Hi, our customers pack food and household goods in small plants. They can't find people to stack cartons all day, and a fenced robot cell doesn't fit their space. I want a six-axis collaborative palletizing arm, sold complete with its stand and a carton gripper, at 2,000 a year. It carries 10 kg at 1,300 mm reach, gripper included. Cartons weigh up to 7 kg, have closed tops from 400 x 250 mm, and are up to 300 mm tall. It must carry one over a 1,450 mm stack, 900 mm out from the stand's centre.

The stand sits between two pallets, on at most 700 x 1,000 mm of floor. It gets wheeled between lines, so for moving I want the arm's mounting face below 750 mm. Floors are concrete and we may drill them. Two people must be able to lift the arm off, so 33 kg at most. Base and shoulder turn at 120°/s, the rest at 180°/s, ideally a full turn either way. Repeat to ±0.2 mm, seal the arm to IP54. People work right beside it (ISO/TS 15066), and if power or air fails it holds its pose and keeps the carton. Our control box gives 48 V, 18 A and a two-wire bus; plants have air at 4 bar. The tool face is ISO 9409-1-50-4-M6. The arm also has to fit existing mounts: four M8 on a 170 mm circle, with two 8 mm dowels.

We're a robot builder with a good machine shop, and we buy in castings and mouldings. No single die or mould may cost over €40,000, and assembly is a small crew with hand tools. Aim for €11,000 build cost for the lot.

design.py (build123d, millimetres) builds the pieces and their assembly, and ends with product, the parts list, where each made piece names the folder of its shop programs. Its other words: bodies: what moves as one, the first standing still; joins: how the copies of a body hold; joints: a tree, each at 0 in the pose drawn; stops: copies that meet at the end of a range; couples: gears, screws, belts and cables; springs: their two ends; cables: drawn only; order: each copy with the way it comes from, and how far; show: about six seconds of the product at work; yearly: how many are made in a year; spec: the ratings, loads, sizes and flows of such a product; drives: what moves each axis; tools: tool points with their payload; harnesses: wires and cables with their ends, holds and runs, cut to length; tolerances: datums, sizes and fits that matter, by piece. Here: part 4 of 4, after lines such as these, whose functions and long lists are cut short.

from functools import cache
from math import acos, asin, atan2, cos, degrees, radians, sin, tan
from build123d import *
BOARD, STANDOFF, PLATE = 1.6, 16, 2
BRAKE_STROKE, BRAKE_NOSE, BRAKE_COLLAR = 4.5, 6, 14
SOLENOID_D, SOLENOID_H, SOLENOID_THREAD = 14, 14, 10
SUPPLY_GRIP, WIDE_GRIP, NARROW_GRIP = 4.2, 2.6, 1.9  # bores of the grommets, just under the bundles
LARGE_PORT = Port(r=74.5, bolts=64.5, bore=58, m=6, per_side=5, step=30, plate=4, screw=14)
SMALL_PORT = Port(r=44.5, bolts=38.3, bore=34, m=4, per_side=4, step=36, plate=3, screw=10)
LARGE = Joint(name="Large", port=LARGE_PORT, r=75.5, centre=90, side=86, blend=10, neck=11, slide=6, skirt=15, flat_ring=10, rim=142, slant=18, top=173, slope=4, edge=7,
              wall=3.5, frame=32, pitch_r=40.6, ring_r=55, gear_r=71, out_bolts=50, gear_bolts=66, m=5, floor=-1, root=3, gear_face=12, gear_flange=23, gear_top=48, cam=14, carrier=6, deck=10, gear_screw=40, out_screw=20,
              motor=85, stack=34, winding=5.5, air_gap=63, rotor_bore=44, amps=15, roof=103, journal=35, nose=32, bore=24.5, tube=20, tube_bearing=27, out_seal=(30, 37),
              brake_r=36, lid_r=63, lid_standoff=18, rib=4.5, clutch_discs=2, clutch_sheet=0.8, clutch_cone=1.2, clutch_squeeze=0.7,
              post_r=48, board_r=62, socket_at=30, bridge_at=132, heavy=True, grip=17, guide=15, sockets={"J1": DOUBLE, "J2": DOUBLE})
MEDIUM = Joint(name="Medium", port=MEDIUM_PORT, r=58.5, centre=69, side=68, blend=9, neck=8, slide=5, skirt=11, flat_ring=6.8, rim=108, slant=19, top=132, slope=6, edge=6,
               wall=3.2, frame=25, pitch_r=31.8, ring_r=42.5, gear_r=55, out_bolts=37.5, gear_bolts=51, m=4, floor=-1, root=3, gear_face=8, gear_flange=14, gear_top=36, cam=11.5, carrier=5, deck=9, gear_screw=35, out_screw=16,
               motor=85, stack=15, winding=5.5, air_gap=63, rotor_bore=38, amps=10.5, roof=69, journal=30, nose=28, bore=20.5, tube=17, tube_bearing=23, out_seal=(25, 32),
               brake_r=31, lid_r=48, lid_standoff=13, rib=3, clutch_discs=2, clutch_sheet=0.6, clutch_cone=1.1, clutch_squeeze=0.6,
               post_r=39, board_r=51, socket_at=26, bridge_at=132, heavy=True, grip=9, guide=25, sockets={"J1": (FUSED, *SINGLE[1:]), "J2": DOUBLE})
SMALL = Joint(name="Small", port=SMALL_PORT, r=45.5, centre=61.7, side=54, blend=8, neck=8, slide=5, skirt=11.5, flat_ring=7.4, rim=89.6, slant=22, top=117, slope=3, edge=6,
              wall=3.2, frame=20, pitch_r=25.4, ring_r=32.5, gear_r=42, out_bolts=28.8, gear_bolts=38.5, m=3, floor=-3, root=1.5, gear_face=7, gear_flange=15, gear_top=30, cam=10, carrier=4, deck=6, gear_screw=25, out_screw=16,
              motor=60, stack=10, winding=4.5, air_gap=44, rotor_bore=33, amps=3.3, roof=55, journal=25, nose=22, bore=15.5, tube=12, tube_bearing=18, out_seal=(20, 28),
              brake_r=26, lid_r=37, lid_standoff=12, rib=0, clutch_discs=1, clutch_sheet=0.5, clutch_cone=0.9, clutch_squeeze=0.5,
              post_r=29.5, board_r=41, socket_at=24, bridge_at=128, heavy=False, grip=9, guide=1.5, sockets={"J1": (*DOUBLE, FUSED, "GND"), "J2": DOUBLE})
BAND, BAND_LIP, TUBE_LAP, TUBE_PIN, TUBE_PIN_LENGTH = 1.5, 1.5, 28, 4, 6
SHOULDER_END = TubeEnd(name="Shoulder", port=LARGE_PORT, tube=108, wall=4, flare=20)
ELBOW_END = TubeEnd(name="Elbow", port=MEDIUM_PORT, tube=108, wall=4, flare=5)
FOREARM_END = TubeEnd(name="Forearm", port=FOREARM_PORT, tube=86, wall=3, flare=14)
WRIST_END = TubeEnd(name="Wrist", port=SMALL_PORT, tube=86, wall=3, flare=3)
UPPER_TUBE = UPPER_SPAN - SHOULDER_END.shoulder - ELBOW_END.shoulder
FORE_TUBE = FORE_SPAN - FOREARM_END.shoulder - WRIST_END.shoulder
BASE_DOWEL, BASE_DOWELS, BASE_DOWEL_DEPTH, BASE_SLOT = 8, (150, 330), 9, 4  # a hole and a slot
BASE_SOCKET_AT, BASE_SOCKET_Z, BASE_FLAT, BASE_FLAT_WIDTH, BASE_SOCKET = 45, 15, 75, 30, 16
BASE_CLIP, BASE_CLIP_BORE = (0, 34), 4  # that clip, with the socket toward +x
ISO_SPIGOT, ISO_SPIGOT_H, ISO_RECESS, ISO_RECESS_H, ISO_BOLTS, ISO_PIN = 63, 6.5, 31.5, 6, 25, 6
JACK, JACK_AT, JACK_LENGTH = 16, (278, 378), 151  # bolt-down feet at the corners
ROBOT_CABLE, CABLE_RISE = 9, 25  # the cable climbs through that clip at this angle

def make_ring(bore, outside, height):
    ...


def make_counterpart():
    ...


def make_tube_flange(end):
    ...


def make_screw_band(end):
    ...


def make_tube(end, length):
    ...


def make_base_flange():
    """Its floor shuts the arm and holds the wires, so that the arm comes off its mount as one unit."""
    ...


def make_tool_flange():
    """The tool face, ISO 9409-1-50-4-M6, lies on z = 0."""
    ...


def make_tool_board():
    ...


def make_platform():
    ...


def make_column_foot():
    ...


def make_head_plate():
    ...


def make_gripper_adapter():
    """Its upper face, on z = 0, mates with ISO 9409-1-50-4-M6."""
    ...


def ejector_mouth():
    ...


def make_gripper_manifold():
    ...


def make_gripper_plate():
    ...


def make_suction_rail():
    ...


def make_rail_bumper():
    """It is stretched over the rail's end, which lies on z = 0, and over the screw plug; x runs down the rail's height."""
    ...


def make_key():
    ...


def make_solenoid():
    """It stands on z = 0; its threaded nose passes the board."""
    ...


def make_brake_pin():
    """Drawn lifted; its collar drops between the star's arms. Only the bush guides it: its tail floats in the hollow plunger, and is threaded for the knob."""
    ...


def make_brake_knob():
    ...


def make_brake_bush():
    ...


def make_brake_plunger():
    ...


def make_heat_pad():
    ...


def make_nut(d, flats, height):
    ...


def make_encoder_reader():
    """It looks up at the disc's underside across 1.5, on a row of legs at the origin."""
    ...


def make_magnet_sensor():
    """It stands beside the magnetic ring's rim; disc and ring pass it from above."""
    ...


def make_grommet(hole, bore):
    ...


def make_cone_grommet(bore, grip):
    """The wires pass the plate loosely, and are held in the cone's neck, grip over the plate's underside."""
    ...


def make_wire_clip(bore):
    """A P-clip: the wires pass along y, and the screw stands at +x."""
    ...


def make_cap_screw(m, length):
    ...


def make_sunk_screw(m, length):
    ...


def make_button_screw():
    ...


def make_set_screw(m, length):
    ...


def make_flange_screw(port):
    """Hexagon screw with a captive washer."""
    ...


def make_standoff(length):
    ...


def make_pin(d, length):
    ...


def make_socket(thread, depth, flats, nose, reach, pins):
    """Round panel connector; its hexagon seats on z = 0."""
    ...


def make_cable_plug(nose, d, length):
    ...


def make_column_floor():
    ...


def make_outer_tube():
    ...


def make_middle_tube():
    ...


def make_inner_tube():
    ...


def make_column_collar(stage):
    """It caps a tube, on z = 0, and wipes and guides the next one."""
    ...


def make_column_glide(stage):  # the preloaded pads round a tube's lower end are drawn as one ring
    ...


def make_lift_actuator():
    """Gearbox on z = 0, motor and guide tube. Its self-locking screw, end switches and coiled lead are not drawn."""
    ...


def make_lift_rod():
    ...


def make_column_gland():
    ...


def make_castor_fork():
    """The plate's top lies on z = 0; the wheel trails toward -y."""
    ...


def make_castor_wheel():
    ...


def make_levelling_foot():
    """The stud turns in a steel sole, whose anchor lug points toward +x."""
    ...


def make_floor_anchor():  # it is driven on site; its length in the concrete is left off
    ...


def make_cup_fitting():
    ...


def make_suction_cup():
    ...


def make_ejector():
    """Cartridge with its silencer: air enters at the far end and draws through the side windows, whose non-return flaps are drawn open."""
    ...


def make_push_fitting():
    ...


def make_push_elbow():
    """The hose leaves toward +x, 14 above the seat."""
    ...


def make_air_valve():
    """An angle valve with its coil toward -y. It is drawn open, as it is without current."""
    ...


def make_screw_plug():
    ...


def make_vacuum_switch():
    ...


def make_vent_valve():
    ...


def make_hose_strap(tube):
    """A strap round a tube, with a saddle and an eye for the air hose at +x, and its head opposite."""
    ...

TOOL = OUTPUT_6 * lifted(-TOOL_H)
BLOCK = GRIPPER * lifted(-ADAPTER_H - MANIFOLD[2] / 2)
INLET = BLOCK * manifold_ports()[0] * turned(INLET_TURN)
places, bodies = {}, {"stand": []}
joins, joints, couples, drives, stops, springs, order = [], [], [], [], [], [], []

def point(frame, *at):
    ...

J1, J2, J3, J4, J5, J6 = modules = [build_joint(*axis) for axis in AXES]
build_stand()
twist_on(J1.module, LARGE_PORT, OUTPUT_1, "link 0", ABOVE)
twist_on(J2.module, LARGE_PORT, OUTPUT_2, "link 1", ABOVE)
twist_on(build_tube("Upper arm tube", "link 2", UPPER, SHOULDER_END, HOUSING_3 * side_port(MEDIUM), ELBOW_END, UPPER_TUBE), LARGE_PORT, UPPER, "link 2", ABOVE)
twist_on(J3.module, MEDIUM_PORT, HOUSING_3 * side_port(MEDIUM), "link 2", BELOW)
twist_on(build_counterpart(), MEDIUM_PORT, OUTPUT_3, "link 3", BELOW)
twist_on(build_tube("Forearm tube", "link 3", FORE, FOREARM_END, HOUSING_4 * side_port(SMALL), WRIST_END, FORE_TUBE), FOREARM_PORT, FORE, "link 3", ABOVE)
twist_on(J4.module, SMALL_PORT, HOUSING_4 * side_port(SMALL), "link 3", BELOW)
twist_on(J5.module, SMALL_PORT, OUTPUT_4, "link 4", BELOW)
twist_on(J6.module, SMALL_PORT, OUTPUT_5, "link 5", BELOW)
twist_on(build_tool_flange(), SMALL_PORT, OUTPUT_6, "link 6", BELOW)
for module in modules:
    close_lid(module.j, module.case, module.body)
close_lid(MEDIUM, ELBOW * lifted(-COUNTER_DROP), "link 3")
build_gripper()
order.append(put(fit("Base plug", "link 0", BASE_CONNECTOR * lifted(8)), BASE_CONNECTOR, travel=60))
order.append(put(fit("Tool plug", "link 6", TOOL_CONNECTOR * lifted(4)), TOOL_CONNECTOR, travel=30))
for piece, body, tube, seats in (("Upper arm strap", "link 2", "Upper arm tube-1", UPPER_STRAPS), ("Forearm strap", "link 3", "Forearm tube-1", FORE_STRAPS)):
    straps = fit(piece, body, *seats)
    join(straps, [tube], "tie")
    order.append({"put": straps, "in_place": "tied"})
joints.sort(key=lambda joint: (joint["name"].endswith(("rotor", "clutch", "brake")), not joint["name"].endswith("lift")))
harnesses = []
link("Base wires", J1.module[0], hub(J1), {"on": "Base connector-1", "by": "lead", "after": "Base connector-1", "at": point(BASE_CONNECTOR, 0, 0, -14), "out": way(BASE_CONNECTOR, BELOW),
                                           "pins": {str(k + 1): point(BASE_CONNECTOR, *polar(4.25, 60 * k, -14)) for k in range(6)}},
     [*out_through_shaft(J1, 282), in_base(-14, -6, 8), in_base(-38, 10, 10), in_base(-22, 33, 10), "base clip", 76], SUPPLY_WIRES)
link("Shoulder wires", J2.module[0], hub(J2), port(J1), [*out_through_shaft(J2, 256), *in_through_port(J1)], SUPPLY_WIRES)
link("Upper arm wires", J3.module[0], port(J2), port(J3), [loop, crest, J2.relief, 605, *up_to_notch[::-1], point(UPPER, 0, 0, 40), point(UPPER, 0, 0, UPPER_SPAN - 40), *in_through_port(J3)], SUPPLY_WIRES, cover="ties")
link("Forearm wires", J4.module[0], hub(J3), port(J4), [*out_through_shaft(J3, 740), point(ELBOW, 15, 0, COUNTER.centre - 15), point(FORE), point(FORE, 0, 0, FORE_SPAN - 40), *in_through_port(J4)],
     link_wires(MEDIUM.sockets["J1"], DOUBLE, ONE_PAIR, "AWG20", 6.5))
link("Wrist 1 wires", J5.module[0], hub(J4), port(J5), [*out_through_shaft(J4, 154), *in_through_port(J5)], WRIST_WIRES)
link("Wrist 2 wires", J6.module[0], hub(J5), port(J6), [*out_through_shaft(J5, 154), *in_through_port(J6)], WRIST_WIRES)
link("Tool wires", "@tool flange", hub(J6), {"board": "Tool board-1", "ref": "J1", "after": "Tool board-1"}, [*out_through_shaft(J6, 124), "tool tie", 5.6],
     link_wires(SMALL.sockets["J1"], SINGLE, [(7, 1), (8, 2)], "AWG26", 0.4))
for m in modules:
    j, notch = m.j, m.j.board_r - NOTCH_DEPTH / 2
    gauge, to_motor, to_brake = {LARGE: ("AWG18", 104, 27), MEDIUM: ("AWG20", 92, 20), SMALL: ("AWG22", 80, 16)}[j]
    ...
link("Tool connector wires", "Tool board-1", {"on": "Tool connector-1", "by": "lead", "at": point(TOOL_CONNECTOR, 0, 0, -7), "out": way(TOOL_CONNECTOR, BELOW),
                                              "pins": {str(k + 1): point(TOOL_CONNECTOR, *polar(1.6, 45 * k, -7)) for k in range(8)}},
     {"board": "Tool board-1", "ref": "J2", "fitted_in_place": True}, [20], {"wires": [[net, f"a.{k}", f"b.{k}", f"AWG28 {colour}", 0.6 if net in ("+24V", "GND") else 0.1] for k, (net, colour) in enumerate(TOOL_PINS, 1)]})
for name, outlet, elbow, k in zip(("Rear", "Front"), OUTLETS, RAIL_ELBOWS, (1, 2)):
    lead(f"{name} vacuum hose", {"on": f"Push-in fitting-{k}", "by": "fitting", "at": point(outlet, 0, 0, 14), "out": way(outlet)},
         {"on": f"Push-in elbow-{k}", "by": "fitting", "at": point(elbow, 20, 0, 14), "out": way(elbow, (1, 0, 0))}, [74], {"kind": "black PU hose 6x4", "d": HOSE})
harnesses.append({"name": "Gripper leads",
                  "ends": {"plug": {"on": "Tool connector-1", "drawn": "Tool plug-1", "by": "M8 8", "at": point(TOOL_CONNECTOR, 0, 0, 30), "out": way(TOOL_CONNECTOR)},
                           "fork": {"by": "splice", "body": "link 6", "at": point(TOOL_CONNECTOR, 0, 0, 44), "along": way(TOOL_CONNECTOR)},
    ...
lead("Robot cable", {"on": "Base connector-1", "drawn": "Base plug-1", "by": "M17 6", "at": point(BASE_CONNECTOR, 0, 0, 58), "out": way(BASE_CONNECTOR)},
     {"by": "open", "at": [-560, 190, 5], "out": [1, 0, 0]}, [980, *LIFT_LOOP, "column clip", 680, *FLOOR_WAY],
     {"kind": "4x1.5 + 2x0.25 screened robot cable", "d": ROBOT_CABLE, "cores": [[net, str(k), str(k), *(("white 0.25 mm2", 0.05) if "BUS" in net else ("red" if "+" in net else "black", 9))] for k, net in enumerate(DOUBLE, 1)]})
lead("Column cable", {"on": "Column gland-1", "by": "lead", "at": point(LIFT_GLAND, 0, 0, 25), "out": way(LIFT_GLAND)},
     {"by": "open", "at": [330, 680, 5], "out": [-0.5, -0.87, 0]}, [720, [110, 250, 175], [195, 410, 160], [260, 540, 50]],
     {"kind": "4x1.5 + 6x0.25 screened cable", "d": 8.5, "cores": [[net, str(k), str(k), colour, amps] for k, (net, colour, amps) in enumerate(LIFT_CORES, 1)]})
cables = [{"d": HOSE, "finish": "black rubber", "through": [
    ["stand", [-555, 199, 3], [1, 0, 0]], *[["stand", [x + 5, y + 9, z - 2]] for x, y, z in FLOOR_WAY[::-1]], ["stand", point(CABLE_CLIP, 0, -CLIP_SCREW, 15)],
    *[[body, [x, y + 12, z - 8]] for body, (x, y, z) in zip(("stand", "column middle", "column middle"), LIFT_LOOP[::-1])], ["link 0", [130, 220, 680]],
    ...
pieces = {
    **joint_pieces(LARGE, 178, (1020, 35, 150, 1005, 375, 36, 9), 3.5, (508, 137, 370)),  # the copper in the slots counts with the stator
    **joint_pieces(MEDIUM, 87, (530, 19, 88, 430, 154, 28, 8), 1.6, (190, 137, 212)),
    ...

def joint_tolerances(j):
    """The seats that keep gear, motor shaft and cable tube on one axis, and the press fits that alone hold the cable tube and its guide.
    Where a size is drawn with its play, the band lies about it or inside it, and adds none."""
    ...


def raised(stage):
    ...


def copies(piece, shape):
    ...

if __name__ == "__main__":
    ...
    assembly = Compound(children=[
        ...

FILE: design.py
        *copies("Elbow screw band", make_screw_band(ELBOW_END)),  # Elbow screw band
        *copies("Forearm tube flange", make_tube_flange(FOREARM_END)),  # Forearm tube flange
        *copies("Forearm screw band", make_screw_band(FOREARM_END)),  # Forearm screw band
        *copies("Wrist tube flange", make_tube_flange(WRIST_END)),  # Wrist tube flange
        *copies("Wrist screw band", make_screw_band(WRIST_END)),  # Wrist screw band
        *copies("Elbow counterpart", make_counterpart()),  # Elbow counterpart
        *copies("Upper arm tube", make_tube(SHOULDER_END, UPPER_TUBE)),  # Upper arm tube
        *copies("Forearm tube", make_tube(FOREARM_END, FORE_TUBE)),  # Forearm tube
        *copies("Base flange", make_base_flange()),  # Base flange
        *copies("Tool flange", make_tool_flange()),  # Tool flange
        *copies("Tool board", make_tool_board()),  # Tool board
        *copies("Platform", make_platform()),  # Platform
        *copies("Column foot", make_column_foot()),  # Column foot
        *copies("Column floor", make_column_floor()),  # Column floor
        *copies("Column outer tube", make_outer_tube()),  # Column outer tube
        *copies("Column middle tube", make_middle_tube()),  # Column middle tube
        *copies("Column inner tube", make_inner_tube()),  # Column inner tube
        *copies("Column lower collar", make_column_collar(0)),  # Column lower collar
        *copies("Column upper collar", make_column_collar(1)),  # Column upper collar
        *copies("Column lower glide", make_column_glide(1)),  # Column lower glide
        *copies("Column upper glide", make_column_glide(2)),  # Column upper glide
        *copies("Column actuator", make_lift_actuator()),  # Column actuator
        *copies("Column push rod", make_lift_rod()),  # Column push rod
        *copies("Column gland", make_column_gland()),  # Column gland
        *copies("Head plate", make_head_plate()),  # Head plate
        *copies("Gripper adapter", make_gripper_adapter()),  # Gripper adapter
        *copies("Gripper manifold", make_gripper_manifold()),  # Gripper manifold
        *copies("Gripper plate", make_gripper_plate()),  # Gripper plate
        *copies("Suction rail", make_suction_rail()),  # Suction rail
        *copies("Rail bumper", make_rail_bumper()),  # Rail bumper
        *copies("Brake pin", make_brake_pin()),  # Brake pin
        *copies("Brake knob", make_brake_knob()),  # Brake knob
        *copies("Brake bush", make_brake_bush()),  # Brake bush
        *copies("Castor fork", make_castor_fork()),  # Castor fork
        *copies("Castor wheel", make_castor_wheel()),  # Castor wheel
        *copies("Levelling foot", make_levelling_foot()),  # Levelling foot
        *copies("Suction cup", make_suction_cup()),  # Suction cup
        *copies("Vacuum switch", make_vacuum_switch()),  # Vacuum switch
        *copies("Screw plug", make_screw_plug()),  # Screw plug
        *copies("Air valve", make_air_valve()),  # Air valve
        *copies("Brake solenoid", make_solenoid()),  # Brake solenoid
        *copies("Brake pin spring", make_ring(3.8, 4.6, 6)),  # Brake pin spring
        *copies("Solenoid nut", make_nut(SOLENOID_THREAD, 12, 2)),  # Solenoid nut
        *copies("Motor encoder reader", make_encoder_reader()),  # Motor encoder reader
        *copies("Output encoder sensor", make_magnet_sensor()),  # Output encoder sensor
        *copies("Parallel key", make_key()),  # Parallel key
        *copies("Wide grommet", make_cone_grommet(WIDE_GRIP, SMALL.grip)),  # Wide grommet
        *copies("Narrow grommet", make_cone_grommet(NARROW_GRIP, SMALL.grip)),  # Narrow grommet
        *copies("Supply grommet", make_cone_grommet(SUPPLY_GRIP, LARGE.grip)),  # Supply grommet
        *copies("Edge grommet", make_grommet(SMALL.edge_hole, WIDE_GRIP)),  # Edge grommet
        *copies("Supply edge grommet", make_grommet(LARGE.edge_hole, SUPPLY_GRIP)),  # Supply edge grommet
        *copies("Wire clip", make_wire_clip(BASE_CLIP_BORE)),  # Wire clip
        *copies("Cable clip", make_wire_clip(ROBOT_CABLE)),  # Cable clip
        *copies("Thermal pad", make_heat_pad()),  # Thermal pad
        *copies("Brake plunger", make_brake_plunger()),  # Brake plunger
        *copies("Floor anchor", make_floor_anchor()),  # Floor anchor
        *copies("Vent valve", make_vent_valve()),  # Vent valve
        *copies("Flange screw M6", make_flange_screw(LARGE_PORT)),  # Flange screw M6
        *copies("Flange screw M4", make_flange_screw(SMALL_PORT)),  # Flange screw M4
        *copies("Standoff M3x16", make_standoff(STANDOFF)),  # Standoff M3x16
        *copies("Standoff M3x40", make_standoff(40)),  # Standoff M3x40
        *copies("Lid screw", make_button_screw()),  # Lid screw
        *copies("Lock nut M16", make_nut(JACK, 24, 8)),  # Lock nut M16
        *copies("Tube pin", make_pin(TUBE_PIN, TUBE_PIN_LENGTH)),  # Tube pin
        *copies("Base dowel", make_pin(BASE_DOWEL, 16)),  # Base dowel
        *copies("Tool dowel", make_pin(ISO_PIN, 12)),  # Tool dowel
        *copies("Base connector", make_socket(BASE_SOCKET, 14, 20, 17, 14, 6)),  # Base connector
        *copies("Base plug", make_cable_plug(17, 21, 50)),  # Base plug
        *copies("Tool connector", make_socket(8, 7, 10, 8, 10, 8)),  # Tool connector
        *copies("Tool plug", make_cable_plug(8, 10, 26)),  # Tool plug
        *copies("Suction cup fitting", make_cup_fitting()),  # Suction cup fitting
        *copies("Vacuum ejector", make_ejector()),  # Vacuum ejector
        *copies("Push-in fitting", make_push_fitting()),  # Push-in fitting
        *copies("Push-in elbow", make_push_elbow()),  # Push-in elbow
        *copies("Upper arm strap", make_hose_strap(SHOULDER_END.tube)),  # Upper arm strap
        *copies("Forearm strap", make_hose_strap(FOREARM_END.tube)),  # Forearm strap
        *copies("Alignment screw M3x12", make_cap_screw(3, 12)),  # Alignment screw M3x12
        *copies("Alignment screw M3x14", make_cap_screw(3, 14)),  # Alignment screw M3x14
        *copies("Alignment screw M3x18", make_cap_screw(3, 18)),  # Alignment screw M3x18
        *copies("Cap screw M10x55", make_cap_screw(10, 55)),  # Cap screw M10x55
        *copies("Cap screw M3x16", make_cap_screw(3, 16)),  # Cap screw M3x16
        *copies("Cap screw M3x25", make_cap_screw(3, 25)),  # Cap screw M3x25
        *copies("Cap screw M3x6", make_cap_screw(3, 6)),  # Cap screw M3x6
        *copies("Cap screw M4x16", make_cap_screw(4, 16)),  # Cap screw M4x16
        *copies("Cap screw M4x35", make_cap_screw(4, 35)),  # Cap screw M4x35
        *copies("Cap screw M4x8", make_cap_screw(4, 8)),  # Cap screw M4x8
        *copies("Cap screw M5x16", make_cap_screw(5, 16)),  # Cap screw M5x16
        *copies("Cap screw M5x20", make_cap_screw(5, 20)),  # Cap screw M5x20
        *copies("Cap screw M5x40", make_cap_screw(5, 40)),  # Cap screw M5x40
        *copies("Cap screw M5x45", make_cap_screw(5, 45)),  # Cap screw M5x45
        *copies("Cap screw M6x16", make_cap_screw(6, 16)),  # Cap screw M6x16
        *copies("Cap screw M8x12", make_cap_screw(8, 12)),  # Cap screw M8x12
        *copies("Cap screw M8x20", make_cap_screw(8, 20)),  # Cap screw M8x20
        *copies("Hub screw M2x3", make_set_screw(2, 3)),  # Hub screw M2x3
        *copies("Sunk screw M10x30", make_sunk_screw(10, 30)),  # Sunk screw M10x30
    ])

product = {
    "name": "Collaborative six-axis palletizing robot arm with vacuum gripper",
    "yearly": 2000,
    "pieces": pieces,
    "bodies": bodies,
    "joins": joins,
    "joints": joints,  # within these ranges the links can meet each other and the stand; the program keeps them apart
    "stops": stops,
    "couples": couples,
    "springs": springs,
    "drives": drives,
    "tools": [{"on": "Tool flange-1", "at": point(TOOL), "payload_kg": 10}],  # the gripper counts toward the 10 kg
    "harnesses": harnesses,
    "cables": cables,
    "order": order,
    "tolerances": {**joint_tolerances(LARGE), **joint_tolerances(MEDIUM), **joint_tolerances(SMALL)},
    "show": [{"move": raised(120), "seconds": 3.1},  # the column moves only while the arm is bent and still
             {"move": {"shoulder": 30, "elbow": 5, "wrist 1": 35}, "seconds": 0.9},
             {"move": {"base": 125, "wrist 3": -125}, "seconds": 1.4},
             {"move": {"shoulder": -15, "elbow": 27, "wrist 1": 12}, "seconds": 0.8},
             {"move": {"shoulder": 28, "elbow": -12, "wrist 1": 16, "wrist 2": 30}, "seconds": 0.8},
             {"move": {"base": 0, "shoulder": 30, "elbow": 5, "wrist 1": 35, "wrist 2": 0, "wrist 3": 0}, "seconds": 1.4},
             {"move": {"shoulder": 0, "elbow": 0, "wrist 1": 0}, "seconds": 0.9},
             {"move": raised(0), "seconds": 3.1},
             {"move": {f"{m.name} brake": BRAKE_STROKE for m in modules}, "seconds": 0.2}],
    # mass: the arm's 28.9 kg, and an estimated 103.5 kg of stand, 17 kg of lifting column and 2.3 kg of gripper
    "spec": {"grams": 151700, "volts": 48, "watts": 350, "ip": 54, "mates": [["Tool flange-1", "PCD 50"], ["Base flange-1", "PCD 170"]],
             "flows": [{"of": "air", "bar": 4, "in": point(INLET, 17, 0, 14), "out": point(BLOCK * ejector_mouth(), 0, 0, 48), "bore": 1.5}]},
}
